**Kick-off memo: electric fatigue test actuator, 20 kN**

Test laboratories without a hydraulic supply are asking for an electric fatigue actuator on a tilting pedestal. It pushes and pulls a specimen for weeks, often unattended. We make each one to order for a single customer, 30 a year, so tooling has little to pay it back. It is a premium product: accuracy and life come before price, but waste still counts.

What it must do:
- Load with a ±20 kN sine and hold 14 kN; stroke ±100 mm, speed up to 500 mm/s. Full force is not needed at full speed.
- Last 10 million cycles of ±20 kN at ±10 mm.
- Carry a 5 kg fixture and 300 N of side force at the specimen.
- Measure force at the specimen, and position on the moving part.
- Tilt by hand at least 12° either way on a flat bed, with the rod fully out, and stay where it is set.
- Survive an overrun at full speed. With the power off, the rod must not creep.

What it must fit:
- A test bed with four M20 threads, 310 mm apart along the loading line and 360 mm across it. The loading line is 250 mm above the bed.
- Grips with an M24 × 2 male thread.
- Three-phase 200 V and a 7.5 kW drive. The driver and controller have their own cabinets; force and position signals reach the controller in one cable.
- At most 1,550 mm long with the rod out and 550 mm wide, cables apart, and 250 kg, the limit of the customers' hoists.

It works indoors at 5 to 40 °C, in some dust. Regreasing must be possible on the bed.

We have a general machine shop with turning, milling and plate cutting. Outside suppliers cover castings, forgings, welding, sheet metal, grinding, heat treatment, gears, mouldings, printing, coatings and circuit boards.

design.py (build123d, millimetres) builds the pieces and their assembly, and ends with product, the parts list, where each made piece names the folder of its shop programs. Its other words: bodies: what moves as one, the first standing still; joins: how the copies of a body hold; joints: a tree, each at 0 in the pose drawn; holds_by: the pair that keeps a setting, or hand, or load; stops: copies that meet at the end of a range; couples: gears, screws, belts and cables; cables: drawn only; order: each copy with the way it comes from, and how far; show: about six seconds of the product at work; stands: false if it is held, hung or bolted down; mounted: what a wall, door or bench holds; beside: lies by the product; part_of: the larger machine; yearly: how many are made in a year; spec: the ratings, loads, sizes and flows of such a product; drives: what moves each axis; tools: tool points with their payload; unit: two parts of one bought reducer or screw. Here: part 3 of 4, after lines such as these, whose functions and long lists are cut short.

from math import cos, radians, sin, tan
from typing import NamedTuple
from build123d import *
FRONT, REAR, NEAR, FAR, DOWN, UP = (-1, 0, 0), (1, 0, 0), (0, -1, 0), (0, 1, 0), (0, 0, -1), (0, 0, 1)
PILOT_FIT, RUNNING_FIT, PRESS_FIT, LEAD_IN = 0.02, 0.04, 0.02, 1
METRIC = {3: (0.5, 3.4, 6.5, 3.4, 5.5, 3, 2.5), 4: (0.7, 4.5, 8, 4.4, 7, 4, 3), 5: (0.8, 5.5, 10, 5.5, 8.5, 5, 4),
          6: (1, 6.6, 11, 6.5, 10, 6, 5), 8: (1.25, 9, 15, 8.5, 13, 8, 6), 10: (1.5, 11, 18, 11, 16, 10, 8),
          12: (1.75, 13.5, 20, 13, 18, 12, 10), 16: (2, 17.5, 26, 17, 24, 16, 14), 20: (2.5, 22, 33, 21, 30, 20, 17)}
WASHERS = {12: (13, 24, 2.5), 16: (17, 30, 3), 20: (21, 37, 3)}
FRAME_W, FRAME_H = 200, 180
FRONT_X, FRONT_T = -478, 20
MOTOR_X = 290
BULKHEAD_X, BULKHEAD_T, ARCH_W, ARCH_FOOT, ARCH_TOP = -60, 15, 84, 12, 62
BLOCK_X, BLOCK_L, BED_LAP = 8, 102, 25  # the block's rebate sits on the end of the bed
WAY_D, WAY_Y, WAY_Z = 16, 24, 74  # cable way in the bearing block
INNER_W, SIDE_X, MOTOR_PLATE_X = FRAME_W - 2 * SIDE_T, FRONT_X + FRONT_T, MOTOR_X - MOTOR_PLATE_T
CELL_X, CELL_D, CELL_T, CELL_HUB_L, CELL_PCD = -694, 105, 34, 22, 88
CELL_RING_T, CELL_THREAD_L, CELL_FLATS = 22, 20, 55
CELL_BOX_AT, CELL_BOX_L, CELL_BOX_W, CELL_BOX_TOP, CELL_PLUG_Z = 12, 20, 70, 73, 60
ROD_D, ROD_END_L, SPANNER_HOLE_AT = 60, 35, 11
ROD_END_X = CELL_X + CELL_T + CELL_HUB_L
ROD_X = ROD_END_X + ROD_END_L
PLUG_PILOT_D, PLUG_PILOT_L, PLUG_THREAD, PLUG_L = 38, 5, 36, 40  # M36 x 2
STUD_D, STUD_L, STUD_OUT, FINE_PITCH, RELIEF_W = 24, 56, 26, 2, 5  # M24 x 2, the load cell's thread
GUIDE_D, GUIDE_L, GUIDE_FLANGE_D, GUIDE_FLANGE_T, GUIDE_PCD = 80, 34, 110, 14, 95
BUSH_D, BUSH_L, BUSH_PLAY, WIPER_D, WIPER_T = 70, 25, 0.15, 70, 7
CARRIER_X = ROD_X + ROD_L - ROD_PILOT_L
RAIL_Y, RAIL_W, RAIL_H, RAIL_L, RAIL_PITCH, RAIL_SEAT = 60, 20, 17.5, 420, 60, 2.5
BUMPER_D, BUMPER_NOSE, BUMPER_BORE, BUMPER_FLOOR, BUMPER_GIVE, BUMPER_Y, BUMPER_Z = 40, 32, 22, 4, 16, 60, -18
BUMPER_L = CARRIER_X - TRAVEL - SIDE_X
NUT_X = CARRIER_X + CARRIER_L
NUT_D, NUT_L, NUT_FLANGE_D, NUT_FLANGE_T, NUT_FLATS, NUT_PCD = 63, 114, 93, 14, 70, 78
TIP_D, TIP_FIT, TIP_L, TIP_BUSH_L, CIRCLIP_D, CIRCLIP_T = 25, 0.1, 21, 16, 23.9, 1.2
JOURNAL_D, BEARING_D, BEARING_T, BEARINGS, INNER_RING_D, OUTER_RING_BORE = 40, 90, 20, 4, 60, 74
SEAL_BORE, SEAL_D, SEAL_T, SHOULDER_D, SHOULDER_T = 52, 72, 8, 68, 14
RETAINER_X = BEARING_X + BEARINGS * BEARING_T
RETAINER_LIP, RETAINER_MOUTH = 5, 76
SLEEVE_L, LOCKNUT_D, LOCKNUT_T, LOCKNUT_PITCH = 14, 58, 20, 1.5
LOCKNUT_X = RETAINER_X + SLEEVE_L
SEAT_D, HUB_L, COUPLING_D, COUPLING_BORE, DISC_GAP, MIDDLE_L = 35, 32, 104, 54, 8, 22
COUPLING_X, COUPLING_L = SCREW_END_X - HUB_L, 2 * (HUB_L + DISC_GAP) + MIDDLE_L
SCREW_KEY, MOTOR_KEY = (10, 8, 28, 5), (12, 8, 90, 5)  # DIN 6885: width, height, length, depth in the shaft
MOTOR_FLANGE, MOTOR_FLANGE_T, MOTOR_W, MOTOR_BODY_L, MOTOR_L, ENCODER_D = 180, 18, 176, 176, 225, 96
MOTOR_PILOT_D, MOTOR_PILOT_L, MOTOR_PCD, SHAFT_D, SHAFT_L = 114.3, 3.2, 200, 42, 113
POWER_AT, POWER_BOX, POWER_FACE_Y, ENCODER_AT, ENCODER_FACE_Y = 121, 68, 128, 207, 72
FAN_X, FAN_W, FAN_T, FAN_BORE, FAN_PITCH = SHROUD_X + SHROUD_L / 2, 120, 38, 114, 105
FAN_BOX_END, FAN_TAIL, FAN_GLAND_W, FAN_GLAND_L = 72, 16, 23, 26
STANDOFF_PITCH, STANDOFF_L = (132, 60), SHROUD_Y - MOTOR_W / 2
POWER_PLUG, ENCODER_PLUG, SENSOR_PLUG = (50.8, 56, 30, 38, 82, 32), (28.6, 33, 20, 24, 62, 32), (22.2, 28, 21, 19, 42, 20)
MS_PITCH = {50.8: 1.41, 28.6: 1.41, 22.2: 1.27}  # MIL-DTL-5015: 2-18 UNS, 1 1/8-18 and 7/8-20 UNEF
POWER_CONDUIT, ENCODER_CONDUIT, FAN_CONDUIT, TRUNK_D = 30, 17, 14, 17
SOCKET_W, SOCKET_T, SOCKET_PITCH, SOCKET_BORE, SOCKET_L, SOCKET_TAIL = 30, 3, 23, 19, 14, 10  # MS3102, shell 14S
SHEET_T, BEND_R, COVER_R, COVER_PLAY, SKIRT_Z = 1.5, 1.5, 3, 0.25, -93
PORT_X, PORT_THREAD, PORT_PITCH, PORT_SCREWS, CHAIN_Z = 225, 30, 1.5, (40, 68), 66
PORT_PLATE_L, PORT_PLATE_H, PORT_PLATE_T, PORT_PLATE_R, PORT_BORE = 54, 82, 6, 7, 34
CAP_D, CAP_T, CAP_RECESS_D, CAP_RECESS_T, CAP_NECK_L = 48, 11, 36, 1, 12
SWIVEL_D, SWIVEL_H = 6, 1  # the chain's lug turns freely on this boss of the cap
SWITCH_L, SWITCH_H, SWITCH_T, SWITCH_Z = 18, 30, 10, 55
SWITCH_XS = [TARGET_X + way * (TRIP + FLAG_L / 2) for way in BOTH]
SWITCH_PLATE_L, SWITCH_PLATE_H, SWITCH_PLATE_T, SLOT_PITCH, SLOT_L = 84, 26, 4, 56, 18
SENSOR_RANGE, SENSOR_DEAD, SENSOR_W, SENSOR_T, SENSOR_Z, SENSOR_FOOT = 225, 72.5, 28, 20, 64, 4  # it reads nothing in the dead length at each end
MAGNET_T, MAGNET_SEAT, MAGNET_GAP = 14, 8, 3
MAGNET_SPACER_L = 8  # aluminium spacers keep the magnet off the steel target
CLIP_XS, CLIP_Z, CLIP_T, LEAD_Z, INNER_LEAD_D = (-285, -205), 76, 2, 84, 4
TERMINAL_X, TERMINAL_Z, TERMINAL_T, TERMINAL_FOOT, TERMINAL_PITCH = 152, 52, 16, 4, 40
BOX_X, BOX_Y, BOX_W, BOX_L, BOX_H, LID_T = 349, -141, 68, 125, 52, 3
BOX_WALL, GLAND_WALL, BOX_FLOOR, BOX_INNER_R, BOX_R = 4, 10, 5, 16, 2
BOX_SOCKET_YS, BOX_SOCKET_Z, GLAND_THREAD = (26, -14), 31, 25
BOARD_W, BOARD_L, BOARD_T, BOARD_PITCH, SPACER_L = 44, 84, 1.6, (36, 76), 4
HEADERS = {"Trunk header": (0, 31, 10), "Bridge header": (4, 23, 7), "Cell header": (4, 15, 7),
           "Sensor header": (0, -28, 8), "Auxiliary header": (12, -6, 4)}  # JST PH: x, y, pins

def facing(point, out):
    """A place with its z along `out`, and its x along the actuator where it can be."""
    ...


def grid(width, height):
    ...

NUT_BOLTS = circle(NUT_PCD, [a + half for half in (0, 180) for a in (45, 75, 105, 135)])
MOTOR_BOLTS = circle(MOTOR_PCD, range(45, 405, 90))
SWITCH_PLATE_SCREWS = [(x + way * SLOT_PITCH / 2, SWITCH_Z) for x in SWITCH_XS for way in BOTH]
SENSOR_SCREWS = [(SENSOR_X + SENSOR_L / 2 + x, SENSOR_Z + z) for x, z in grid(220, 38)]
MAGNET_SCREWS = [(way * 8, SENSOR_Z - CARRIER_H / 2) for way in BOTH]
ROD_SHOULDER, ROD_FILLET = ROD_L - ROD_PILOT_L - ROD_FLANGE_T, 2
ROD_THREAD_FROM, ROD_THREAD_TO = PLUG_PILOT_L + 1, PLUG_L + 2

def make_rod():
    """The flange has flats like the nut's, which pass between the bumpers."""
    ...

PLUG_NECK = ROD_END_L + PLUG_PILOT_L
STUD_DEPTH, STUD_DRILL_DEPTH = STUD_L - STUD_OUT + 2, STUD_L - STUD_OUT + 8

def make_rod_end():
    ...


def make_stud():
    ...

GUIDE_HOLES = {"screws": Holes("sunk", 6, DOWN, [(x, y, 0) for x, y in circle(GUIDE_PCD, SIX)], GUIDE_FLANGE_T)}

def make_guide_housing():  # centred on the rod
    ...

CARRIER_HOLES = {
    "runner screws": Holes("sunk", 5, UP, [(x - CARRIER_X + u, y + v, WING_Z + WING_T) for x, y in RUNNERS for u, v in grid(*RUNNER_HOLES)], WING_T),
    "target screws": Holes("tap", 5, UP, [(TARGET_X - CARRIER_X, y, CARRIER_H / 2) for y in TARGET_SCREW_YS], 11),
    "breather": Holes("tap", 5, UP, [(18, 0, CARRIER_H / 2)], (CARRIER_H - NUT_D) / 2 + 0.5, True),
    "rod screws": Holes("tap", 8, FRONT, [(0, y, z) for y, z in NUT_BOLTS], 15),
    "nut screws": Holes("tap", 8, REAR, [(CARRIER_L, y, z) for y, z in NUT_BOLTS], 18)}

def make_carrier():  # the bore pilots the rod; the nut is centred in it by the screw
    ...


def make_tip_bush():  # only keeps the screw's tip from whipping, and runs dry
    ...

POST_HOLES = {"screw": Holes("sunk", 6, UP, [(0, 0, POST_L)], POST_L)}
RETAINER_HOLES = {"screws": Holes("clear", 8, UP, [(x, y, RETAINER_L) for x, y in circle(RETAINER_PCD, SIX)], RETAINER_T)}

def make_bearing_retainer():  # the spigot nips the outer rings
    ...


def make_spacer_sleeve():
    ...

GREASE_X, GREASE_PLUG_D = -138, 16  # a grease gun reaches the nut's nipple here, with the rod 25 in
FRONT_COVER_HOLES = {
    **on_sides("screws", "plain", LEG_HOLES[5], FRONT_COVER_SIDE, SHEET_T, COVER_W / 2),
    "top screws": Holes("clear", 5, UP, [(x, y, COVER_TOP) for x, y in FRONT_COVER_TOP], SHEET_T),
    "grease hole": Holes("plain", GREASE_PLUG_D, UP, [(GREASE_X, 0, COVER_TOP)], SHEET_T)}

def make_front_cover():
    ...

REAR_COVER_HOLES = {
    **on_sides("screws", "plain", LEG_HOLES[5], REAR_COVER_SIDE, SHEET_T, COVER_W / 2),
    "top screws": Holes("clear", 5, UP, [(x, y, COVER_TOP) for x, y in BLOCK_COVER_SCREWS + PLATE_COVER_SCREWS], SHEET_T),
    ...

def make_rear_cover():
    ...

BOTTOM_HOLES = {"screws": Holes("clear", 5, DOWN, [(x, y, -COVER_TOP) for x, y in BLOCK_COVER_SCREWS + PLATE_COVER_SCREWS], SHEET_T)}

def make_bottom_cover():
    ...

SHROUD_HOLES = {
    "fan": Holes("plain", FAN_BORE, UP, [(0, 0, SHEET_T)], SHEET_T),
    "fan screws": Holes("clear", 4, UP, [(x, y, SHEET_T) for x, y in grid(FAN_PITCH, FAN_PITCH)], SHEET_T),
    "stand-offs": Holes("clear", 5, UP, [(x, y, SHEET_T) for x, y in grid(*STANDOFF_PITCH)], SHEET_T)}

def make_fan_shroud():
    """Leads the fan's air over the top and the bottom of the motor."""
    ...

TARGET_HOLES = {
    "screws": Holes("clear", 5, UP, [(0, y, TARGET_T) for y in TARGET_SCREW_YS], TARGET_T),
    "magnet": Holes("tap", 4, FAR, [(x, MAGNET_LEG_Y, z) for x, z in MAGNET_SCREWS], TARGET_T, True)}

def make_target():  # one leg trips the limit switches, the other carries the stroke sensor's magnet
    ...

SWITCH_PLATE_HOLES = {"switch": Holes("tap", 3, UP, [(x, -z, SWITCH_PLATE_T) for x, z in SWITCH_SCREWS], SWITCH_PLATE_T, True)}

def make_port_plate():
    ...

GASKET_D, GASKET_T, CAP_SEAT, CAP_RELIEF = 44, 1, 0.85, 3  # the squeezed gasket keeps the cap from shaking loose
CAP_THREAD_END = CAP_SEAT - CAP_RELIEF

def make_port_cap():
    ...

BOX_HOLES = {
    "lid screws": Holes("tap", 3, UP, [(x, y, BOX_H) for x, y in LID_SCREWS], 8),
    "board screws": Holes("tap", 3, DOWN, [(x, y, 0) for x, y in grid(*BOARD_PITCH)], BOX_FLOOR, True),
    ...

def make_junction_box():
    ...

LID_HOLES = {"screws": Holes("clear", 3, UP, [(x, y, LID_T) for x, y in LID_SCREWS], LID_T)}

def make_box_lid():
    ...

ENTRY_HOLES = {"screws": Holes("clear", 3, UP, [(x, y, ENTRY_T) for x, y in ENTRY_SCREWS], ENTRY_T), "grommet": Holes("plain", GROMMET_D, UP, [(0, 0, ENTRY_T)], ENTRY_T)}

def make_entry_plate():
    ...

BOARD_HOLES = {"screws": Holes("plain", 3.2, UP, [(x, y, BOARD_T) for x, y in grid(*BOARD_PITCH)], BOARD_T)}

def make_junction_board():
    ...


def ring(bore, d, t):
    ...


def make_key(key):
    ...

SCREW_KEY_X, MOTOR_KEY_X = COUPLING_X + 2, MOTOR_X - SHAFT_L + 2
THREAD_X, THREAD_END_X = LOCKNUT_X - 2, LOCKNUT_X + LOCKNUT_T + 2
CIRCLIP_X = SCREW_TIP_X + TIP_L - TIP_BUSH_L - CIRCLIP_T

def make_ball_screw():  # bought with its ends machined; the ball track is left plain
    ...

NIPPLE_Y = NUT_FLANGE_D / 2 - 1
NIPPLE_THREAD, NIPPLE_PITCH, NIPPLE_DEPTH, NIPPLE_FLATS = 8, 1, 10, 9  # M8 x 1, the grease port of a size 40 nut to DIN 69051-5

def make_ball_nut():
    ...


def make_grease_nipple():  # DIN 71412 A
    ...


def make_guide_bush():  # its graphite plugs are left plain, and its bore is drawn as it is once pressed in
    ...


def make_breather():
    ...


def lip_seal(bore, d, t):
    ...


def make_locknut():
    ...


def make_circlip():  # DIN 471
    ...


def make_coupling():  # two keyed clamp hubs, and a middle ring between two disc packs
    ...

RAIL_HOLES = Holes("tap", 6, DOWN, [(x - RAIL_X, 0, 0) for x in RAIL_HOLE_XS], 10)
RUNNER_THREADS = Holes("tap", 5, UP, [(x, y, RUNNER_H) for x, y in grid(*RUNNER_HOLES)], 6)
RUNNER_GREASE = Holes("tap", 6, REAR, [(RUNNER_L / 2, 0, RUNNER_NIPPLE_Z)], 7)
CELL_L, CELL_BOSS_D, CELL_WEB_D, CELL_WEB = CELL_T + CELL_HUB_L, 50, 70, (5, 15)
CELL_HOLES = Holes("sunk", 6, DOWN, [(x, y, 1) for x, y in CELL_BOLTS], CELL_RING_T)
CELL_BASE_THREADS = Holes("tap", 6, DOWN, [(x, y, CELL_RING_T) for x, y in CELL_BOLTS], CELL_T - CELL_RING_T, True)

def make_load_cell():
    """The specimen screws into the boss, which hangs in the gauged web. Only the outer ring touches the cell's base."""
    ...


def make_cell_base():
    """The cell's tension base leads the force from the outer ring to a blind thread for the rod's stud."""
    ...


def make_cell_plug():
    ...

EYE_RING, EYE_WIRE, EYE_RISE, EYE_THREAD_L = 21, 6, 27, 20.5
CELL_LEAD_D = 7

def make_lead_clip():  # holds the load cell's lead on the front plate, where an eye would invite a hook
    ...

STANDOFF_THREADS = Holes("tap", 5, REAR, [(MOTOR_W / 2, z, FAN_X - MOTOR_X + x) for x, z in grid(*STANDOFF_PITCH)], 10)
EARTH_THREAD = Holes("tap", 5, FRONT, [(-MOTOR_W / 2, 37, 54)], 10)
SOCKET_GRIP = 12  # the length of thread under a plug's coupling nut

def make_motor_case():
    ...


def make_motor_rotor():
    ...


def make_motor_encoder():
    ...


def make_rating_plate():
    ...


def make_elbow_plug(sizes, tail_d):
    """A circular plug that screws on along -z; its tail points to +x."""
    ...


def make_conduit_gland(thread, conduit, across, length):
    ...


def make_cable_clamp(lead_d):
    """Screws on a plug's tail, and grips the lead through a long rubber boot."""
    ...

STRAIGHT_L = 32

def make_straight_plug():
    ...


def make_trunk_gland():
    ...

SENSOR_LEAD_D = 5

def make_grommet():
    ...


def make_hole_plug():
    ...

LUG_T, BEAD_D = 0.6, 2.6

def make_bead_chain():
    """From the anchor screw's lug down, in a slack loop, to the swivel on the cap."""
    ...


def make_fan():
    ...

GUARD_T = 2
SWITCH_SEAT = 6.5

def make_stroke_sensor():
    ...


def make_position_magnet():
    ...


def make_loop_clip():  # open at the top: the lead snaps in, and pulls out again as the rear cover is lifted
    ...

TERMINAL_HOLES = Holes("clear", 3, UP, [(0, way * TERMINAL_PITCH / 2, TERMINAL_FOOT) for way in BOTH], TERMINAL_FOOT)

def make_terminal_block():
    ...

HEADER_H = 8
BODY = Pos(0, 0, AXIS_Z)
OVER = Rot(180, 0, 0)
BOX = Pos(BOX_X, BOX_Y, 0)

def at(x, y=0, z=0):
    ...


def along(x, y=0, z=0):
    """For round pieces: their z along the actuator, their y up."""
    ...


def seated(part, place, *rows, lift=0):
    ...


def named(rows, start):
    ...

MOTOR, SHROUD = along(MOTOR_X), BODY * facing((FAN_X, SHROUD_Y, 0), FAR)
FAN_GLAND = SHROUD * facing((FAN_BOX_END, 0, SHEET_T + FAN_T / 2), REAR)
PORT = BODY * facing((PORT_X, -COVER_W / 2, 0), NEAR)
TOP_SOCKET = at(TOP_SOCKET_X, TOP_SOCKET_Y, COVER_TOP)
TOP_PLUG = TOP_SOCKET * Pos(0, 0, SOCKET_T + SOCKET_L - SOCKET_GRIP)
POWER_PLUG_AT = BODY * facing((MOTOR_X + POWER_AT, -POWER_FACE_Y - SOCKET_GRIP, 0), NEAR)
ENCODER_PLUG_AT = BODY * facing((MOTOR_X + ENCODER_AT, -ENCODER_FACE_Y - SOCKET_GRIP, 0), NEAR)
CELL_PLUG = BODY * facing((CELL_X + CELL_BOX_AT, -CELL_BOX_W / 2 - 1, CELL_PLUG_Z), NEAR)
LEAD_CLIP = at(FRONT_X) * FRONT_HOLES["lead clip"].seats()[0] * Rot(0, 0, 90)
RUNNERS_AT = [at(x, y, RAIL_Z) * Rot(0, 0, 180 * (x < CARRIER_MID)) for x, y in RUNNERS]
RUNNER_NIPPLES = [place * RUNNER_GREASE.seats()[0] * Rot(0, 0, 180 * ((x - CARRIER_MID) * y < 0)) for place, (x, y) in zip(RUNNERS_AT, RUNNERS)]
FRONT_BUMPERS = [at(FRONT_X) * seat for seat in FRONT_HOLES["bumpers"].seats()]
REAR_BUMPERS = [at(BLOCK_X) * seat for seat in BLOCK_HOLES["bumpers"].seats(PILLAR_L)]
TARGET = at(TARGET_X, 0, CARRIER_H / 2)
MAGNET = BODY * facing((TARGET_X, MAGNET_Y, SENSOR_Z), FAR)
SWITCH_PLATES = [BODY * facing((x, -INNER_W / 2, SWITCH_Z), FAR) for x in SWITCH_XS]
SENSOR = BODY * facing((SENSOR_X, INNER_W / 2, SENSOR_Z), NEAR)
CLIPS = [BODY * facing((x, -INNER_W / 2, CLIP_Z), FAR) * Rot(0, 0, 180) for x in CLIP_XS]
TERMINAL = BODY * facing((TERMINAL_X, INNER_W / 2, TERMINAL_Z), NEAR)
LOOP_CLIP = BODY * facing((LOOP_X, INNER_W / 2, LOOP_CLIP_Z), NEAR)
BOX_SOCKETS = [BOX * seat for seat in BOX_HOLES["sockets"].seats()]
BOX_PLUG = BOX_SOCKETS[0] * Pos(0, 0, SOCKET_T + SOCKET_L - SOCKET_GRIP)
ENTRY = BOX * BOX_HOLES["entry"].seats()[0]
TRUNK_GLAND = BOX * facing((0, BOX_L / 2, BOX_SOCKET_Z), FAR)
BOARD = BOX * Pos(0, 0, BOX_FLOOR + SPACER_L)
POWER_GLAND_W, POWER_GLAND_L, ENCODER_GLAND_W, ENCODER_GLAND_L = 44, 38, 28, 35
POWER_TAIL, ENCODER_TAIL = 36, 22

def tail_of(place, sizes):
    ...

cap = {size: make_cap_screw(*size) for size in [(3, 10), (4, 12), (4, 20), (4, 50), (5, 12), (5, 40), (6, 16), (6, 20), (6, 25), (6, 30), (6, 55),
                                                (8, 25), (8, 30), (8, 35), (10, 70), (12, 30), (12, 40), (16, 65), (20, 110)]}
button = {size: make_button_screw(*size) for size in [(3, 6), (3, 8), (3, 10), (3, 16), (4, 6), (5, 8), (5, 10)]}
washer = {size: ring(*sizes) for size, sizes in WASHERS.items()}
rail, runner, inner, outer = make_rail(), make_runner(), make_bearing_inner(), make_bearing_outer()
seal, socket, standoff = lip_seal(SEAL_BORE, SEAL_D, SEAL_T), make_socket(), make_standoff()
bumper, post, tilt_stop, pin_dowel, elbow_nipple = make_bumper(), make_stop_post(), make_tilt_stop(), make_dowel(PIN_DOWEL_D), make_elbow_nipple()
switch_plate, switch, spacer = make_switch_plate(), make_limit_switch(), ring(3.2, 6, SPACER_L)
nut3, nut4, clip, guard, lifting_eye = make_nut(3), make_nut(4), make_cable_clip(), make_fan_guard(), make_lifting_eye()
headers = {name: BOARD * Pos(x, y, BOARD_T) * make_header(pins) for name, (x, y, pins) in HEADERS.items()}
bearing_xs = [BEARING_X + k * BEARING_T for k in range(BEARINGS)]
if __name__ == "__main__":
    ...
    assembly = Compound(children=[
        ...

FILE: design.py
        *[screw for place in FRONT_BUMPERS for screw in seated(cap[6, 25], place, POST_HOLES["screw"])],  # Front stop screw
        *[screw for place in REAR_BUMPERS for screw in seated(cap[6, 55], place, POST_HOLES["screw"])],  # Rear stop screw
        along(FRONT_X - GUIDE_FLANGE_T) * make_guide_housing(),  # Guide housing-1
        along(FRONT_X - GUIDE_FLANGE_T + GUIDE_L - BUSH_L) * make_guide_bush(),  # Guide bush-1
        along(FRONT_X - GUIDE_FLANGE_T + WIPER_T) * OVER * lip_seal(ROD_D - RUNNING_FIT, WIPER_D, WIPER_T),  # Rod wiper-1
        *seated(cap[6, 16], along(FRONT_X - GUIDE_FLANGE_T), GUIDE_HOLES["screws"]),  # Guide screw

        along(CELL_X) * make_load_cell(),  # Load cell-1
        along(CELL_X) * make_cell_base(),  # Cell base-1
        *seated(cap[6, 25], along(CELL_X), CELL_HOLES),  # Cell screw
        CELL_PLUG * make_cell_plug(),  # Cell plug-1
        along(ROD_END_X - STUD_OUT) * make_stud(),  # Stud-1
        along(ROD_END_X) * make_rod_end(),  # Rod end-1
        along(ROD_X) * make_rod(),  # Rod-1
        *[along(ROD_X + ROD_SHOULDER, y, z) * OVER * cap[8, 25] for y, z in NUT_BOLTS],  # Rod screw
        at(CARRIER_X) * make_carrier(),  # Carrier-1
        *[place * runner for place in RUNNERS_AT],  # Runner
        *[place * elbow_nipple for place in RUNNER_NIPPLES],  # Runner nipple
        *seated(cap[5, 40], at(CARRIER_X), CARRIER_HOLES["runner screws"]),  # Runner screw
        *seated(make_breather(), at(CARRIER_X), CARRIER_HOLES["breather"]),  # Breather
        along(NUT_X) * make_ball_nut(),  # Ball nut-1
        *[along(NUT_X + NUT_FLANGE_T, y, z) * cap[8, 30] for y, z in NUT_BOLTS],  # Nut screw
        at(NUT_X + NUT_FLANGE_T / 2, 0, NIPPLE_Y) * make_grease_nipple(),  # Grease nipple-1
        TARGET * make_target(),  # Target-1
        *seated(cap[5, 12], TARGET, TARGET_HOLES["screws"]),  # Target screw
        *seated(ring(4.3, 8, MAGNET_SPACER_L), TARGET, TARGET_HOLES["magnet"]),  # Magnet spacer
        MAGNET * make_position_magnet(),  # Position magnet-1
        *[MAGNET * Pos(x, 0, MAGNET_SEAT) * cap[4, 20] for x, z in MAGNET_SCREWS],  # Magnet screw

        along(0) * make_ball_screw(),  # Ball screw-1
        along(CIRCLIP_X + CIRCLIP_T + 0.1) * make_tip_bush(),  # Tip bush-1
        along(CIRCLIP_X) * make_circlip(),  # Circlip-1
        *[along(x) * inner for x in bearing_xs],  # Bearing inner ring
        *[along(x) * outer for x in bearing_xs],  # Bearing outer ring
        along(BLOCK_X) * seal,  # Shaft seal-1
        along(RETAINER_X + RETAINER_LIP + SEAL_T) * OVER * seal,  # Shaft seal-2
        along(RETAINER_X) * make_bearing_retainer(),  # Bearing retainer-1
        *seated(cap[8, 30], along(RETAINER_X), RETAINER_HOLES["screws"]),  # Retainer screw
        along(RETAINER_X) * make_spacer_sleeve(),  # Spacer sleeve-1
        along(LOCKNUT_X) * make_locknut(),  # Locknut-1
        along(SCREW_KEY_X, 0, SEAT_D / 2 - SCREW_KEY[3]) * make_key(SCREW_KEY),  # Screw key-1
        along(COUPLING_X) * make_coupling(),  # Coupling-1
        along(MOTOR_KEY_X, 0, SHAFT_D / 2 - MOTOR_KEY[3]) * make_key(MOTOR_KEY),  # Motor key-1
        MOTOR * make_motor_rotor(),  # Motor rotor-1
        MOTOR * make_motor_case(),  # Motor case-1
        MOTOR * make_motor_encoder(),  # Motor encoder-1
        at(MOTOR_X + 98, 0, MOTOR_W / 2) * make_rating_plate(),  # Rating plate-1
        *seated(button[5, 8], MOTOR, EARTH_THREAD),  # Earth screw
        *[along(MOTOR_X + MOTOR_FLANGE_T, y, z) * washer[12] for y, z in MOTOR_BOLTS],  # Motor washer
        *[along(MOTOR_X + MOTOR_FLANGE_T + WASHERS[12][2], y, z) * cap[12, 40] for y, z in MOTOR_BOLTS],  # Motor bolt
        POWER_PLUG_AT * make_elbow_plug(POWER_PLUG, POWER_TAIL),  # Power plug-1
        tail_of(POWER_PLUG_AT, POWER_PLUG) * make_conduit_gland(POWER_TAIL, POWER_CONDUIT, POWER_GLAND_W, POWER_GLAND_L),  # Power gland-1
        ENCODER_PLUG_AT * make_elbow_plug(ENCODER_PLUG, ENCODER_TAIL),  # Encoder plug-1
        tail_of(ENCODER_PLUG_AT, ENCODER_PLUG) * make_conduit_gland(ENCODER_TAIL, ENCODER_CONDUIT, ENCODER_GLAND_W, ENCODER_GLAND_L),  # Encoder gland-1

        *seated(standoff, MOTOR, STANDOFF_THREADS),  # Stand-off
        SHROUD * make_fan_shroud(),  # Fan shroud-1
        *seated(button[5, 10], SHROUD, SHROUD_HOLES["stand-offs"]),  # Shroud screw
        SHROUD * Pos(0, 0, SHEET_T) * Rot(0, 0, 90) * make_fan(),  # Fan-1
        FAN_GLAND * make_conduit_gland(FAN_TAIL, FAN_CONDUIT, FAN_GLAND_W, FAN_GLAND_L),  # Fan gland-1
        *[SHROUD * Pos(0, 0, z) * guard for z in (SHEET_T + FAN_T, -GUARD_T)],  # Fan guard
        *seated(cap[4, 50], SHROUD, SHROUD_HOLES["fan screws"], lift=FAN_T + GUARD_T),  # Fan screw
        *seated(OVER * nut4, SHROUD, SHROUD_HOLES["fan screws"], lift=-SHEET_T - GUARD_T),  # Fan nut

        *[place * switch_plate for place in SWITCH_PLATES],  # Switch plate
        *[place * Pos(0, 0, SWITCH_PLATE_T) * switch for place in SWITCH_PLATES],  # Limit switch
        *[screw for place in SWITCH_PLATES for screw in seated(cap[3, 10], place, SWITCH_PLATE_HOLES["switch"], lift=SWITCH_SEAT)],  # Switch screw
        *[BODY * facing((x, SWITCH_PLATE_T - INNER_W / 2, z), FAR) * cap[5, 12] for x, z in SWITCH_PLATE_SCREWS],  # Switch plate screw
        SENSOR * make_stroke_sensor(),  # Stroke sensor-1
        *[BODY * facing((x, INNER_W / 2 - SENSOR_FOOT, z), NEAR) * cap[4, 12] for x, z in SENSOR_SCREWS],  # Sensor screw
        *[place * clip for place in CLIPS],  # Cable clip
        LOOP_CLIP * make_loop_clip(),  # Loop clip-1
        *[place * Pos(0, 0, CLIP_T) * button[3, 8] for place in CLIPS + [LOOP_CLIP]],  # Clip screw
        TERMINAL * make_terminal_block(),  # Terminal block-1
        *seated(cap[3, 10], TERMINAL, TERMINAL_HOLES),  # Terminal screw

        BODY * make_front_cover(),  # Front cover-1
        *seated(button[5, 10], BODY, *named(FRONT_COVER_HOLES, "screws"), FRONT_COVER_HOLES["top screws"]),  # Front cover screw
        *seated(make_hole_plug(), BODY, FRONT_COVER_HOLES["grease hole"]),  # Hole plug
        BODY * make_rear_cover(),  # Rear cover-1
        *seated(button[5, 8], BODY, *named(REAR_COVER_HOLES, "screws"), REAR_COVER_HOLES["top screws"]),  # Rear cover screw
        BODY * make_bottom_cover(),  # Bottom cover-1
        *seated(button[5, 8], BODY, BOTTOM_HOLES["screws"]),  # Bottom cover screw
        BODY * facing((PORT_X, PORT_PLATE_T - FRAME_W / 2, 0), NEAR) * make_port_plate(),  # Port plate-1
        *seated(button[3, 16], BODY, REAR_COVER_HOLES["port screws"]),  # Port screw
        PORT * ring(PORT_THREAD + 0.2, GASKET_D, GASKET_T),  # Cap gasket-1
        PORT * make_port_cap(),  # Port cap-1
        PORT * make_bead_chain(),  # Bead chain-1
        PORT * Pos(0, CHAIN_Z, LUG_T) * button[5, 10],  # Chain anchor screw-1
        PORT * Pos(0, 0, CAP_T + SWIVEL_H) * button[4, 6],  # Chain screw-1
        TOP_SOCKET * socket,  # Socket-1
        *seated(button[3, 10], BODY, REAR_COVER_HOLES["socket screws"], lift=SOCKET_T),  # Top socket screw
        *seated(OVER * nut3, BODY, REAR_COVER_HOLES["socket screws"], lift=-SHEET_T),  # Top socket nut
        TOP_PLUG * make_elbow_plug(SENSOR_PLUG, SENSOR_PLUG[3]),  # Sensor plug-1
        tail_of(TOP_PLUG, SENSOR_PLUG) * Rot(0, 0, 90) * make_cable_clamp(SENSOR_LEAD_D),  # Sensor lead clamp-1
        LEAD_CLIP * make_lead_clip(),  # Lead clip-1
        LEAD_CLIP * Pos(0, 0, CLIP_T) * button[5, 8],  # Lead clip screw-1

        BOX * make_junction_box(),  # Junction box-1
        *[BOX * Pos(x, y, BOX_FLOOR) * spacer for x, y in grid(*BOARD_PITCH)],  # Board spacer
        BOARD * make_junction_board(),  # Junction board-1
        *seated(cap[3, 10], BOARD, BOARD_HOLES["screws"]),  # Board screw
        headers["Trunk header"],  # Trunk header-1
        headers["Bridge header"],  # Bridge header-1
        headers["Cell header"],  # Cell header-1
        headers["Sensor header"],  # Sensor header-1
        headers["Auxiliary header"],  # Auxiliary header-1
        BOX_SOCKETS[0] * socket,  # Cell socket-1
        BOX_SOCKETS[1] * socket,  # Auxiliary socket-1
        *seated(button[3, 8], BOX, BOX_HOLES["socket screws"], lift=SOCKET_T),  # Box socket screw
        BOX_PLUG * make_straight_plug(),  # Box plug-1
        BOX_PLUG * Pos(0, 0, STRAIGHT_L) * Rot(0, 0, 90) * make_cable_clamp(CELL_LEAD_D),  # Cell lead clamp-1
        ENTRY * make_entry_plate(),  # Entry plate-1
        ENTRY * make_grommet(),  # Grommet-1
        *seated(button[3, 6], ENTRY, ENTRY_HOLES["screws"]),  # Entry screw
        TRUNK_GLAND * make_trunk_gland(),  # Trunk gland-1
        BOX * Pos(0, 0, BOX_H) * make_box_lid(),  # Box lid-1
        *seated(button[3, 8], BOX * Pos(0, 0, BOX_H), LID_HOLES["screws"]),  # Lid screw
    ])


# ---------------------------------------------------------------- product

BLACK, WHITE, ANODISED, NICKEL, LEAD_FINISH = "blackened steel", "#dfe3ee paint", "#1c1a20 anodised", "chrome", "black rubber"
PLUG_GREY, POLISHED = "#3a3840 paint", "#5c5553 polished steel"


def made(name, material, finish, *threads):
    return {name: {"folder": name.lower().replace(" ", "_"), "material": material, "finish": finish} | ({"threads": list(threads)} if threads else {})}


def unit(name, bought, finish, material, grams, *threads, **more):
    return {name: {"bought": bought, "finish": finish, "material": material, "grams": grams, **more} | ({"threads": list(threads)} if threads else {})}


def standard(bought, *names, finish=BLACK):
    return {name: {"bought": bought, "finish": finish} for name in names}


def thread(male, d, pitch, start, end):
    """A thread from one point to another, or from one height to another on the piece's z."""
    start, end = [list(p) if isinstance(p, tuple) else [0, 0, p] for p in (start, end)]
    return {"male": male, "d": d, "pitch": pitch, "from": start, "to": end}


def tapped(*rows):
    return [thread(False, row.size, METRIC[row.size][0], p, tuple(Vector(p) - Vector(row.out) * row.depth)) for row in rows for p in row.points]


def coupling_thread(male, plug, start, end):
    return thread(male, plug[0], MS_PITCH[plug[0]], start, end)


def elbow_threads(sizes, tail_d):
    return coupling_thread(False, sizes, 0, SOCKET_GRIP), thread(True, tail_d, 1.5, (sizes[5], 0, sizes[4]), (sizes[5] + 8, 0, sizes[4]))


def copies(name, last, first=1):
    return [f"{name}-{k}" for k in range(first, last + 1)]


def one(*names):
    return [f"{name}-1" for name in names]


def put(what, way=None, travel=40, **more):
    what = [what] if isinstance(what, str) else what
    what = [name if name[0] == "@" or name[-1].isdigit() else f"{name}-1" for name in what]
    return {"put": what} | ({"from": list(way), "travel": travel} if way else {}) | more


def group(name, *steps):
    return {"group": name, "steps": list(steps)}


def point(place, x=0, y=0, z=0):
    return [round(v, 2) for v in (place * Pos(x, y, z)).position]


def cable(d, *stations):
    """Stations are (body, point) or (body, point, direction); where none is given, the cable heads from the station before to the next."""
    through = []
    for k, (body, spot, *heading) in enumerate(stations):
        ahead = Vector(*stations[min(k + 1, len(stations) - 1)][1]) - Vector(*spot)
        behind = Vector(*spot) - Vector(*stations[max(k - 1, 0)][1])
        heading = Vector(*heading[0]) if heading else sum((v.normalized() for v in (ahead, behind) if v.length), Vector())
        through.append([body, list(spot), [round(v, 3) for v in heading.normalized()]])
    return {"d": d, "finish": LEAD_FINISH, "through": through}


def lying(body, *spots):
    return [(body, spot) for spot in spots]


def coil(x, y, z, r, turns):
    """Spare cable, laid down turn on turn."""
    return [(round(x + (r - 2 * (k % 3)) * sin(radians(60 * k)), 1), round(y - r * cos(radians(60 * k)), 1), z + 1.25 * k) for k in range(6 * turns + 1)]


SERVO = "AC servo motor 200 V 7.5 kW, 48 N m at 1500 rpm, 3000 rpm at most, 180 flange, shaft 42 x 113, with absolute encoder and thermal protector"
BALL_SCREW = "ground ball screw 40 x 16 with preloaded flange nut of six circuits, Ca 86 kN, C0 132 kN"
GUIDE = f"profile rail guide size 20, {RAIL_L} long, with two runner blocks and their elbow grease nipples"
THRUST = "angular contact ball bearing 40 x 90 x 20, 60 degrees, Ca 59 kN"
CELL = "fatigue-rated load cell 20 kN with tension base, six-wire 350 ohm bridge, M24 x 2 at both ends"
BUMPER = f"hollow co-polyester bumper {BUMPER_D} x {BUMPER_L:g}, {BUMPER_GIVE} stroke, 130 J in an emergency stop"
pieces = {
    **made("Base plate", "mild steel S235", WHITE),
    **made("Upright", "structural steel S355", WHITE),
    **made("Tilt stop", "steel C45", BLACK),
    **made("Trunnion pin", "alloy steel 42CrMo4", BLACK),
    **made("Cheek", "steel C45", BLACK),
    **made("Yoke plate", "steel C45", BLACK),
    **made("Bearing block", "steel C45", BLACK),
    **made("Motor plate", "steel C45", BLACK),
    **made("Front plate", "steel C45", BLACK),
    **made("Near side plate", "aluminium 6061-T6", ANODISED),
    **made("Far side plate", "aluminium 6061-T6", ANODISED),
    **made("Rail bed", "aluminium 6061-T6", ANODISED),
    **made("Bulkhead", "aluminium 6061-T6", ANODISED),
    **made("Guide housing", "steel C45", BLACK),
    **made("Rod", "alloy steel 42CrMo4", POLISHED, thread(False, PLUG_THREAD, FINE_PITCH, ROD_THREAD_FROM, ROD_THREAD_TO)),
    **made("Rod end", "alloy steel 42CrMo4", POLISHED, thread(True, PLUG_THREAD, FINE_PITCH, PLUG_NECK + RELIEF_W, ROD_END_L + PLUG_L), thread(False, STUD_D, FINE_PITCH, 0, STUD_DEPTH)),
    **made("Stud", "alloy steel 42CrMo4", BLACK, thread(True, STUD_D, FINE_PITCH, 0, STUD_L)),
    **made("Carrier", "steel C45", BLACK),
    **made("Tip bush", "acetal (POM)", "white plastic"),
    **made("Bearing retainer", "steel C45", BLACK),
    **made("Stop post", "steel C45", BLACK),
    **made("Stop pillar", "steel C45", BLACK),
    **made("Spacer sleeve", "alloy steel 42CrMo4", "steel"),
    **made("Front cover", "steel DC01", WHITE),
    **made("Rear cover", "steel DC01", WHITE),
    **made("Bottom cover", "steel DC01", WHITE),
    **made("Fan shroud", "steel DC01", WHITE),
    **made("Target", "mild steel S235", "zinc steel"),
    **made("Switch plate", "mild steel S235", "zinc steel"),
    **made("Port plate", "mild steel S235", "zinc steel", thread(False, PORT_THREAD, PORT_PITCH, 0, PORT_PLATE_T)),
    **made("Port cap", "brass C360", "chrome", thread(True, PORT_THREAD, PORT_PITCH, -CAP_NECK_L, CAP_THREAD_END)),
    **made("Junction box", "aluminium 6061-T6", ANODISED),
    **made("Box lid", "aluminium 5052-H32", ANODISED),
    **made("Entry plate", "aluminium 5052-H32", ANODISED),
    **made("Junction board", "FR4", "green"),

    **unit("Motor case", SERVO, "#221d24 paint", "aluminium", 25500, *tapped(STANDOFF_THREADS, EARTH_THREAD),
           coupling_thread(True, POWER_PLUG, (-POWER_FACE_Y, 0, POWER_AT), (-POWER_FACE_Y - 2 * SOCKET_GRIP, 0, POWER_AT))),
    **unit("Motor rotor", SERVO, "steel", "steel", 8850),
    **unit("Motor encoder", SERVO, "#221d24 paint", "aluminium", 900,
           coupling_thread(True, ENCODER_PLUG, (-ENCODER_FACE_Y, 0, ENCODER_AT), (-ENCODER_FACE_Y - 2 * SOCKET_GRIP, 0, ENCODER_AT))),
    **unit("Rating plate", SERVO, "aluminium", "aluminium", 4),
    **unit("Ball screw", BALL_SCREW, "steel", "steel", 5600, thread(True, JOURNAL_D, LOCKNUT_PITCH, THREAD_X, THREAD_END_X)),
    **unit("Ball nut", BALL_SCREW, "steel", "steel", 2050, thread(False, NIPPLE_THREAD, NIPPLE_PITCH, (0, NIPPLE_Y, NUT_FLANGE_T / 2), (0, NIPPLE_Y - NIPPLE_DEPTH, NUT_FLANGE_T / 2))),
    **unit("Rail", GUIDE, "steel", "steel", 950, *tapped(RAIL_HOLES)),
    **unit("Runner", GUIDE, "steel", "steel", 300, *tapped(RUNNER_THREADS, RUNNER_GREASE)),
    **unit("Runner nipple", GUIDE, "zinc steel", "steel", 8, thread(True, 6, 1, 0, -5.5)),
    **unit("Bearing inner ring", THRUST, "steel", "steel", 320),
    **unit("Bearing outer ring", THRUST, "steel", "steel", 310),
    **unit("Shaft seal", "radial shaft seal 52 x 72 x 8, NBR", "black rubber", "rubber NBR", 24),
    **unit("Guide bush", "self-lubricating bush 60 x 70 x 25, bronze with graphite plugs", "bronze", "phosphor bronze", 190),
    **unit("Rod wiper", "rod wiper 60 x 70 x 7, polyurethane in a steel case", "#2f5fa8 rubber", "rubber", 14),
    **unit("Locknut", "precision locknut M40 x 1.5 with three locking screws", BLACK, "steel", 210, thread(False, JOURNAL_D, LOCKNUT_PITCH, 0, LOCKNUT_T)),
    **unit("Coupling", "double disc coupling 250 N m, for 0.5 mm of offset, clamp hubs 35 and 42 with keyways", "aluminium", "aluminium", 2100),
    **unit("Screw key", "parallel key DIN 6885 A 10 x 8 x 28", "steel", "steel", 16),
    **unit("Motor key", "parallel key DIN 6885 A 12 x 8 x 90", "steel", "steel", 66),
    **unit("Circlip", "circlip DIN 471 25 x 1.2", BLACK, "spring steel", 2, flexible=True),
    **unit("Front bumper", BUMPER, "#d9a62e rubber", "TPE", 38),
    **unit("Rear bumper", BUMPER, "#d9a62e rubber", "TPE", 38),
    **unit("Grease nipple", f"grease nipple DIN 71412 A M{NIPPLE_THREAD} x {NIPPLE_PITCH}", "zinc steel", "steel", 4, thread(True, NIPPLE_THREAD, NIPPLE_PITCH, 0, -5.5)),
    **unit("Breather", "sintered breather M5", "brass", "brass", 3, thread(True, 5, 0.8, 0, -5)),
    **unit("Load cell", CELL, "#25252e paint", "steel", 1400, thread(False, STUD_D, FINE_PITCH, 0, CELL_THREAD_L),
           thread(True, 12, 1, (-CELL_BOX_W / 2, CELL_PLUG_Z, CELL_BOX_AT), (-CELL_BOX_W / 2 - 8, CELL_PLUG_Z, CELL_BOX_AT))),
    **unit("Cell base", CELL, "#25252e paint", "steel", 1150, thread(False, STUD_D, FINE_PITCH, CELL_L, CELL_L - STUD_OUT - 2), *tapped(CELL_BASE_THREADS)),
    **unit("Cell plug", "screened circular plug M12, 8 poles", PLUG_GREY, "brass", 20, thread(False, 12, 1, 0, 7)),
    **unit("Power plug", "elbow plug MS3108, shell 32, 4 poles 80 A", PLUG_GREY, "aluminium", 260, *elbow_threads(POWER_PLUG, POWER_TAIL)),
    **unit("Encoder plug", "elbow plug MS3108, shell 18, 10 poles", PLUG_GREY, "aluminium", 90, *elbow_threads(ENCODER_PLUG, ENCODER_TAIL)),
    **unit("Sensor plug", "elbow plug MS3108, shell 14S, 7 poles, socket contacts", PLUG_GREY, "aluminium", 45, *elbow_threads(SENSOR_PLUG, SENSOR_PLUG[3])),
    **unit("Box plug", "straight plug MS3106, shell 14S, 7 poles, pin contacts", PLUG_GREY, "aluminium", 35,
           coupling_thread(False, SENSOR_PLUG, 0, SOCKET_GRIP), thread(True, SENSOR_PLUG[3], 1.5, STRAIGHT_L, STRAIGHT_L + 8)),
    **unit("Socket", "flange socket MS3102, shell 14S, 7 poles, pin contacts", PLUG_GREY, "aluminium", 18, coupling_thread(True, SENSOR_PLUG, SOCKET_T, SOCKET_T + SOCKET_L)),
    **unit("Cell socket", "flange socket MS3102, shell 14S, 7 poles, socket contacts", PLUG_GREY, "aluminium", 18, coupling_thread(True, SENSOR_PLUG, SOCKET_T, SOCKET_T + SOCKET_L)),
    **unit("Auxiliary socket", "flange socket MS3102, shell 14S, 5 poles, for an outside signal", PLUG_GREY, "aluminium", 18),
    **unit("Sensor lead clamp", "cable clamp MS3057-6 with boot for 5 mm", PLUG_GREY, "aluminium", 22, thread(False, SENSOR_PLUG[3], 1.5, 0, 8)),
    **unit("Cell lead clamp", "cable clamp MS3057-6 with boot for 7 mm", PLUG_GREY, "aluminium", 22, thread(False, SENSOR_PLUG[3], 1.5, 0, 8)),
    **unit("Power gland", "conduit gland for 30 mm conduit", "zinc steel", "zinc", 190, thread(False, POWER_TAIL, 1.5, 0, 8)),
    **unit("Encoder gland", "conduit gland for 17 mm conduit", "zinc steel", "zinc", 80, thread(False, ENCODER_TAIL, 1.5, 0, 8)),
    **unit("Trunk gland", "cable gland M25 x 1.5", NICKEL, "brass", 65, thread(True, GLAND_THREAD, 1.5, 0, -7)),
    **unit("Grommet", "strain-relief grommet that grips 5 mm cable, for a 9 mm hole", "black rubber", "rubber", 1),
    **unit("Hole plug", f"snap-in hole plug {GREASE_PLUG_D}", "#dfe3ee plastic", "PA6", 1, flexible=True),
    **unit("Fan", "axial fan 120 x 38, 200 V 15 W, impedance protected, with terminal box", "black plastic", "aluminium", 550,
           thread(True, FAN_TAIL, 1.5, (0, -FAN_BOX_END, FAN_T / 2), (0, -FAN_BOX_END - 8, FAN_T / 2))),
    **unit("Fan gland", "conduit gland for 14 mm conduit", "zinc steel", "zinc", 45, thread(False, FAN_TAIL, 1.5, 0, 8)),
    **unit("Fan guard", "finger guard for a 120 fan", "zinc steel", "steel", 60),
    **unit("Stand-off", f"hexagon stand-off M5 x {STANDOFF_L:g}, male and female", "zinc steel", "steel", 13, thread(True, 5, 0.8, 0, -8), thread(False, 5, 0.8, STANDOFF_L, STANDOFF_L - 12)),
    **unit("Limit switch", "inductive proximity sensor 18 x 30 x 10, 24 V PNP NC, 5 mm", "#e0b020 plastic", "PBT-GF30", 25),
    **unit("Stroke sensor", f"magnetostrictive position sensor {SENSOR_RANGE} mm, 24 V, 0 to 10 V", "aluminium", "aluminium", 420),
    **unit("Position magnet", "floating position magnet", "black plastic", "PA6", 12),
    **unit("Magnet spacer", f"spacer 8 x 4.3 x {MAGNET_SPACER_L}", "aluminium", "aluminium", 0.8),
    **unit("Cable clip", "P-clip for 4 mm cable", "white plastic", "PA6", 0.4),
    **unit("Loop clip", "open snap-in clip for 5 mm cable", "white plastic", "PA6", 0.4),
    **unit("Terminal block", "keyed plug-in terminal block, 8 poles, with screw flanges", "green plastic", "PA6", 12),
    **unit("Lifting eye", "eye bolt DIN 580 M12", "zinc steel", "steel", 180, thread(True, 12, 1.75, 0, -EYE_THREAD_L)),
    **unit("Lead clip", "P-clip for 7 mm cable", "black plastic", "PA6", 0.6),
    **unit("Cap gasket", "flat rubber washer 30 x 44 x 1, NBR", "black rubber", "rubber NBR", 1),
    **unit("Bead chain", "bead chain 2.6 with two eye lugs", NICKEL, "brass", 3),
    **unit("Board spacer", f"spacer 6 x 3.2 x {SPACER_L}", "white plastic", "PA6", 0.1),
    **{name: {"bought": f"header JST PH with plug, {pins} poles", "finish": "white plastic", "material": "PA6", "grams": 1} for name, (x, y, pins) in HEADERS.items()},
    **unit("Anchor bolt", "socket head anchor bolt M20, class 10.9, drawn down to the bed's face", BLACK, "steel", 250, hosted=True),
    # the spring washers are split rings, drawn closed and pressed flat
    **unit("Foot spring washer", "spring washer DIN 127 B 16", BLACK, "spring steel", 9),
    **unit("Pinch spring washer", "spring washer DIN 127 B 20", BLACK, "spring steel", 15),
    **unit("Anchor spring washer", "spring washer DIN 127 B 20", BLACK, "spring steel", 15),

    **standard("ISO2338 8x24", "Foot dowel", "Cheek dowel", "Yoke dowel", "Frame dowel", "Front dowel", finish="steel"),
    **standard("ISO2338 12x24", "Pin dowel", finish="steel"),
    **standard("ISO7089 M12", "Motor washer", finish="zinc steel"),
    **standard("ISO7089 M16", "Foot washer"),
    **standard("ISO7089 M20", "Pinch washer", "Anchor washer"),
    **standard("ISO4762 M20x110", "Pinch bolt"),
    **standard("ISO4762 M16x65", "Foot bolt"),
    **standard("ISO4762 M12x40", "Motor bolt", finish="zinc steel"),
    **standard("ISO4762 M12x40", "Tilt stop screw"),
    **standard("ISO4762 M12x30", "Yoke bolt"),
    **standard("ISO4762 M10x70", "Pin screw"),
    **standard("ISO4762 M8x35", "Cheek screw"),
    **standard("ISO4762 M8x30", "Bed end screw", "Nut screw", "Retainer screw"),
    **standard("ISO4762 M8x25", "Frame screw", "Bed lap screw", "Rod screw"),
    **standard("ISO4762 M6x55", "Rear stop screw"),
    **standard("ISO4762 M6x30", "Front plate screw"),
    **standard("ISO4762 M6x25", "Front stop screw", "Cell screw"),
    **standard("ISO4762 M6x20", "Bulkhead screw", "Rail screw"),
    **standard("ISO4762 M6x16", "Guide screw"),
    **standard("ISO4762 M5x40", "Runner screw"),
    **standard("ISO4762 M5x12", "Target screw", "Switch plate screw"),
    **standard("ISO4762 M4x50", "Fan screw"),
    **standard("ISO4762 M4x20", "Magnet screw", finish="stainless steel"),
    **standard("ISO4762 M4x12", "Sensor screw", finish="stainless steel"),
    **standard("ISO4762 M3x10", "Switch screw", "Terminal screw", "Board screw"),
    **standard("ISO7380 M5x10", "Front cover screw", "Shroud screw", "Chain anchor screw"),
    **standard("ISO7380 M5x8", "Rear cover screw", "Bottom cover screw", "Lead clip screw"),
    **standard("ISO7380 M5x8", "Earth screw", finish="zinc steel"),
    **standard("ISO7380 M4x6", "Chain screw", finish="zinc steel"),
    **standard("ISO7380 M3x16", "Port screw"),
    **standard("ISO7380 M3x10", "Top socket screw"),
    **standard("ISO7380 M3x8", "Clip screw", "Box socket screw", "Lid screw", finish="zinc steel"),
    **standard("ISO7380 M3x6", "Entry screw", finish="zinc steel"),
    **standard("ISO10511 M4", "Fan nut"),
    **standard("ISO10511 M3", "Top socket nut")}

ROD_BODY = [*one("Load cell", "Cell base", "Cell plug", "Stud", "Rod end", "Rod", "Carrier", "Breather", "Ball nut", "Grease nipple", "Target", "Position magnet"),
            *copies("Cell screw", 8), *copies("Rod screw", 8), *copies("Nut screw", 8), *copies("Runner", 4), *copies("Runner nipple", 4), *copies("Runner screw", 16),
            *copies("Target screw", 2), *copies("Magnet spacer", 2), *copies("Magnet screw", 2)]
SCREW_BODY = [*one("Ball screw", "Tip bush", "Circlip", "Spacer sleeve", "Locknut", "Screw key", "Coupling", "Motor key", "Motor rotor"), *copies("Bearing inner ring", BEARINGS)]
TILTING_BODY = [
    *one("Near side plate", "Far side plate", "Front plate", "Rail bed", "Bulkhead", "Bearing block", "Motor plate", "Guide housing", "Guide bush", "Rod wiper", "Bearing retainer",
         "Motor case", "Motor encoder", "Rating plate", "Earth screw", "Power plug", "Power gland", "Encoder plug", "Encoder gland", "Fan shroud", "Fan", "Fan gland", "Stroke sensor", "Terminal block",
         "Front cover", "Hole plug", "Rear cover", "Bottom cover", "Port plate", "Cap gasket", "Port cap", "Bead chain", "Chain anchor screw", "Chain screw", "Socket", "Sensor plug",
         "Sensor lead clamp", "Loop clip", "Lead clip", "Lead clip screw"),
    *[copy for count, names in {
        2: ("Trunnion pin", "Cheek", "Yoke plate", "Front dowel", "Rail", "Front bumper", "Rear bumper", "Shaft seal", "Switch plate", "Limit switch",
            "Pin dowel", "Stop pillar", "Front stop screw", "Rear stop screw", "Fan guard", "Cable clip", "Terminal screw"),
        3: ("Bed end screw", "Bed lap screw", "Clip screw"),
        4: ("Pin screw", "Cheek dowel", "Yoke dowel", "Bulkhead screw", "Bearing outer ring", "Motor washer", "Motor bolt", "Stand-off", "Shroud screw", "Fan screw", "Fan nut",
            "Switch screw", "Switch plate screw", "Sensor screw", "Bottom cover screw", "Port screw", "Top socket screw", "Top socket nut", "Stop post"),
        6: ("Yoke bolt", "Front plate screw", "Guide screw", "Retainer screw"),
        7: ("Frame dowel",), 10: ("Front cover screw",), 14: ("Rail screw",), 16: ("Cheek screw",), 18: ("Rear cover screw",), 22: ("Frame screw",)}.items()
      for name in names for copy in copies(name, count)]]

joins = [
    *[[copy, "Base plate-1", "press"] for copy in copies("Foot dowel", 4)],
    *[[copy, "Bearing block-1", "press"] for copy in copies("Yoke dowel", 4)],
    *[[copy, f"Yoke plate-{k // 2 + 1}", "press"] for k, copy in enumerate(copies("Cheek dowel", 4))],
    *[[copy, piece, "press"] for copy, piece in zip(copies("Frame dowel", 7), 3 * one("Bearing block") + 2 * one("Rail bed") + 2 * one("Motor plate"))],
    *[[f"{piece}-{k}", f"{seat}-{k}", "press"] for piece, seat in (("Pin dowel", "Trunnion pin"), ("Trunnion pin", "Cheek")) for k in (1, 2)],
    ["Front dowel-1", "Near side plate-1", "press"], ["Front dowel-2", "Far side plate-1", "press"],
    ["Guide bush-1", "Guide housing-1", "press"], ["Rod wiper-1", "Guide housing-1", "press"],
    ["Shaft seal-1", "Bearing block-1", "press"], ["Shaft seal-2", "Bearing retainer-1", "press"],
    ["Coupling-1", "Ball screw-1", "clamp"], ["Coupling-1", "Motor rotor-1", "clamp"],
    ["Circlip-1", "Ball screw-1", "snap"], ["Hole plug-1", "Front cover-1", "snap"],
    *[[header, "Junction board-1", "solder"] for header in one(*HEADERS)]]

# Cap screws are class 12.9 where they carry the thrust or the tilt. All screws that stay shut get thread locker; the pinch bolts take 200 N m.
# The retainer's flange stands over a gap, so its six screws take only 16 N m, crosswise in three rounds, and not the torque of their class. The locknut then takes 200 N m.
# The rod end takes 400 N m and the cell's base, by its flats, 270 N m, which preloads both beyond the peak thrust.
# Aligning: the far rail is pressed to its shoulder and the far blocks to the carrier's flank as they are tightened; the near rail follows, screw by screw from below, as the carrier is run along.
# The bed's lap screws are tightened once the far side plate is on. Then the nut's, from the open top with the rod 50 in, where the screw centres the nut and 100 mm are free behind the heads.
# The guide's screws are tightened with the rod right out, and the coupling's motor hub through the port.
# The rear cover's lead is plugged in with the cover held above the frame; once that is down, its loop is drawn into the clip through the open bottom.
# The lifting eyes are screwed down to their collars, with a shim where a ring would not stand lengthwise.
order = [
    group("spindle",
          put("Bearing block"), put("Frame dowel-1", NEAR), put(copies("Frame dowel", 3, 2), FAR), put(copies("Yoke dowel", 2), UP), put(copies("Yoke dowel", 4, 3), DOWN),
          put(copies("Stop pillar", 2), FRONT), put(copies("Rear bumper", 2), FRONT), put(copies("Stop post", 4, 3), FRONT), put(copies("Rear stop screw", 2), FRONT, 80),
          put("Shaft seal-1", FRONT), put(["Ball screw", "Ball nut"], FRONT, 240),
          *[put([f"Bearing inner ring-{k}", f"Bearing outer ring-{k}"], REAR, 170) for k in range(1, BEARINGS + 1)],
          put("Spacer sleeve", REAR, 110),
          group("retainer", put("Bearing retainer"), put("Shaft seal-2", REAR)), put("@retainer", REAR, 110), put(copies("Retainer screw", 6), REAR),
          put("Locknut", REAR, 90), put("Screw key", UP), put("Coupling", REAR)),
    group("motor plate", put("Motor plate"), put(copies("Frame dowel", 7, 6), FAR)),
    *[group(f"trunnion {k}", put(f"Trunnion pin-{k}"), put(f"Pin dowel-{k}", inward), put(f"Cheek-{k}", inward), put(copies("Pin screw", 2 * k, 2 * k - 1), outward, 90))
      for k, inward, outward in ((1, FAR, NEAR), (2, NEAR, FAR))],
    *[group(f"upright {k}", put(f"Upright-{k}"), put(f"Tilt stop-{k}", inward), put(copies("Tilt stop screw", 2 * k, 2 * k - 1), inward, 50), put(f"Lifting eye-{k}", UP)) for k, inward in ((1, FAR), (2, NEAR))],
    group("load cell", put(["Load cell", "Cell base"]), put(copies("Cell screw", 8), FRONT)),
    group("target", put("Target"), put(copies("Magnet spacer", 2), FAR), put("Position magnet", FAR), put(copies("Magnet screw", 2), FAR)),
    group("near side", put("Near side plate"), put("Front dowel-1", FRONT), put(copies("Switch plate", 2), FAR), put(copies("Switch plate screw", 4), FAR),
          put(copies("Limit switch", 2), FAR), put(copies("Switch screw", 4), FAR), put(copies("Cable clip", 2), FAR), put(copies("Clip screw", 2), FAR)),
    group("far side", put("Far side plate"), put("Front dowel-2", FRONT), put("Stroke sensor", NEAR), put(copies("Sensor screw", 4), NEAR),
          put("Terminal block", NEAR), put(copies("Terminal screw", 2), NEAR), put("Loop clip", NEAR), put("Clip screw-3", NEAR)),
    group("guide", put("Guide housing"), put("Guide bush", REAR), put("Rod wiper", FRONT)),
    group("front", put("Front plate"), put(copies("Front bumper", 2), REAR), put(copies("Stop post", 2), REAR), put(copies("Front stop screw", 2), REAR)),
    group("motor", put(["Motor case", "Motor rotor", "Motor encoder", "Rating plate"]), put("Motor key", UP), put("Earth screw", NEAR)),
    group("fan", put("Fan shroud"), put("Fan", FAR), put("Fan guard-1", FAR), put("Fan guard-2", NEAR), put(copies("Fan screw", 4), FAR, 60), put(copies("Fan nut", 4), NEAR),
          put("Fan gland", REAR)),
    group("rear cover", put("Rear cover"), put("Socket-1", UP), put(copies("Top socket screw", 4), UP), put(copies("Top socket nut", 4), DOWN)),
    group("actuator",
          put("Rail bed"), put("Frame dowel-4", NEAR), put("Frame dowel-5", FAR),
          *[put([f"Rail-{k}", *copies("Runner", 2 * k, 2 * k - 1), *copies("Runner nipple", 2 * k, 2 * k - 1)], UP) for k in (2, 1)], put(copies("Rail screw", 14), DOWN),
          put("Carrier", UP), put(copies("Runner screw", 16), UP, 100),
          put("@spindle", REAR, 480), put(copies("Bed lap screw", 3), DOWN), put(copies("Nut screw", 8), REAR), put("Grease nipple", UP), put("Breather", UP),
          put("Tip bush", FRONT), put("Circlip", FRONT), put("Rod", FRONT, 170), put(copies("Rod screw", 8), FRONT),
          put("@target", UP), put(copies("Target screw", 2), UP),
          put("@far side", FAR), put(copies("Frame screw", 19, 12), FAR),
          put("@motor plate", NEAR, 200), put(copies("Frame screw", 22, 20), FAR), put("Bulkhead", UP, 90), put(copies("Bulkhead screw", 4, 3), FAR),
          put("@near side", NEAR), put(copies("Frame screw", 11) + copies("Bulkhead screw", 2), NEAR),
          put("@front", FRONT, 200), put(copies("Front plate screw", 6) + copies("Bed end screw", 3), FRONT),
          put("@guide", FRONT, 170), put(copies("Guide screw", 6), FRONT),
          put("@motor", REAR, 130), put(copies("Motor washer", 4), REAR, 180), put(copies("Motor bolt", 4), REAR, 200),
          put("Yoke plate-1", UP), put("Yoke plate-2", DOWN), put(copies("Yoke bolt", 3), UP), put(copies("Yoke bolt", 6, 4), DOWN),
          put(["Cheek dowel-1", "Cheek dowel-4"], NEAR), put(["Cheek dowel-2", "Cheek dowel-3"], FAR), put("@trunnion 1", NEAR), put("@trunnion 2", FAR),
          put(copies("Cheek screw", 8), NEAR), put(copies("Cheek screw", 16, 9), FAR),
          put("Port plate", NEAR), put("@rear cover", UP, 200),
          put(copies("Rear cover screw", 7) + copies("Port screw", 4), NEAR), put(copies("Rear cover screw", 14, 8), FAR), put(copies("Rear cover screw", 18, 15), UP),
          put("Bottom cover", DOWN), put(copies("Bottom cover screw", 4), DOWN),
          put("Cap gasket", NEAR), put("Port cap", NEAR), put("Bead chain", NEAR), put(["Chain anchor screw", "Chain screw"], NEAR),
          put("Front cover", UP, 200), put(copies("Front cover screw", 4), NEAR), put(copies("Front cover screw", 8, 5), FAR), put(copies("Front cover screw", 10, 9), UP),
          put("Hole plug", UP), put("Lead clip", NEAR), put("Lead clip screw", NEAR),
          put("@upright 1", NEAR, 70), put("@upright 2", FAR, 70)),
    put("Base plate"), put(copies("Foot dowel", 4), UP), put("@actuator", UP, 60),
    put(copies("Foot washer", 4), UP), put(copies("Foot spring washer", 4), UP), put(copies("Foot bolt", 4), UP, 80),
    put(copies("Pinch washer", 2), UP), put(copies("Pinch spring washer", 2), UP), put(copies("Pinch bolt", 2), UP, 130),
    put(copies("Anchor washer", 4), UP), put(copies("Anchor spring washer", 4), UP), put(copies("Anchor bolt", 4), UP, 90),
    put("Rod end", FRONT), put("Stud", FRONT), put("@load cell", FRONT), put("Cell plug", NEAR),
    put(copies("Stand-off", 4), FAR), put("@fan", FAR, 70), put(copies("Shroud screw", 4), FAR),
    put(["Power plug", "Encoder plug"], NEAR), put("Sensor plug", UP), put(["Power gland", "Encoder gland", "Sensor lead clamp"], REAR),
    group("board", put("Junction board"), put(list(HEADERS), UP)),
    group("entry", put("Entry plate"), put("Grommet", NEAR)),
    group("junction box",
          put("Junction box"), put(copies("Board spacer", 4), UP, 60), put("@board", UP, 60), put(copies("Board screw", 4), UP, 60),
          put(["Cell socket", "Auxiliary socket"], FRONT), put(copies("Box socket screw", 8), FRONT), put("@entry", NEAR), put(copies("Entry screw", 4), NEAR), put("Trunk gland", FAR),
          put("Box lid", UP), put(copies("Lid screw", 4), UP), put("Box plug", FRONT), put("Cell lead clamp", FRONT)),
    put("@junction box", NEAR, 200)]

TOP_LEAD = tail_of(TOP_PLUG, SENSOR_PLUG)
HEADER_TOPS = {name: point(BOARD, x, y, BOARD_T + HEADER_H) for name, (x, y, pins) in HEADERS.items()}

WAY_POINTS = [point(at(x, WAY_Y, WAY_Z)) for x in (BLOCK_X - 5, BLOCK_X + BLOCK_L + 5)]


def inner_lead(dy, dz, pole, *stations):
    """A lead inside the frame: on through the bearing block to the terminal block."""
    through = [("body", [x, y + dy, z + dz], REAR) for x, y, z in WAY_POINTS]
    return cable(INNER_LEAD_D, *stations, *through, ("body", point(TERMINAL, 0, pole, TERMINAL_T), FAR))


def switch_lead(k, y):
    start = point(SWITCH_PLATES[k], 0, -SWITCH_H / 2, SWITCH_PLATE_T + SWITCH_T / 2)
    return [("body", start, UP), ("body", point(at(SWITCH_XS[k] + 15, start[1], LEAD_Z)), REAR), *[("body", point(at(x, y, LEAD_Z)), REAR) for x in (SWITCH_XS[k] + 60, BULKHEAD_X + BULKHEAD_T + 5)]]


# Electrics. The driver and the controller stand in cabinets of their own.
#   3 x 200 V, 15 kVA -> 60 A breaker -> contactor -> servo driver (55 A rated, 130 A peak) -> power conduit, three cores and earth of 14 mm2 -> motor, which earths the frame
#   driver's 5 V, 0.2 A and serial input <- encoder conduit <- motor encoder; the winding's thermal protector opens the driver's enable through the same conduit
#   200 V, 0.1 A through a 1 A breaker in the driver cabinet -> fan conduit, two cores and earth -> fan
#   controller's 24 V, 0.3 A -> trunk cable -> fuse on the junction board -> sensor lead -> terminal block -> both limit switches and the stroke sensor; their signals return the same way
#   controller's 10 V, 30 mA bridge supply and amplifier -> trunk cable -> junction board -> load cell lead -> load cell, on six wires (supply, sense, signal) in a screen of their own;
#     a relay on the board switches the calibration shunt, and one of the board's screws bonds all screens to the box
#   the live side of each 7-pole pair has the socket contacts, so neither plug goes on the other's socket
#   an outside transducer, if one is used -> auxiliary socket (24 V out, +-10 V in) -> junction board -> trunk cable -> controller
#   A limit switch or the stop button makes the driver brake at peak torque into its braking resistor; the button then opens both safe-torque-off channels and the contactor.
#   From 500 mm/s (250 J), with 4 ms of delay, that takes 7.5 mm, or 11 with 20 kN pulling along. The switches trip 8 mm before the bumpers and 24 before steel.
#   With the torque off or the mains lost, the driver's dynamic brake shorts the windings, so that a loaded specimen lets down slowly.
#   There is no holding brake: at 14 degrees the rod and a 5 kg fixture pull with 57 N, against about 300 N of drag in the preloaded nut and bearings.
# The three conduits are corrugated and, like the trunk cable, run on to the cabinets; here they are smooth and end behind the motor
cables = [
    cable(POWER_CONDUIT, ("body", point(tail_of(POWER_PLUG_AT, POWER_PLUG), z=8), REAR), ("body", point(tail_of(POWER_PLUG_AT, POWER_PLUG), z=POWER_GLAND_L), REAR),
          *lying("pedestal", (631, -215, 173), (728, -205, 100))),
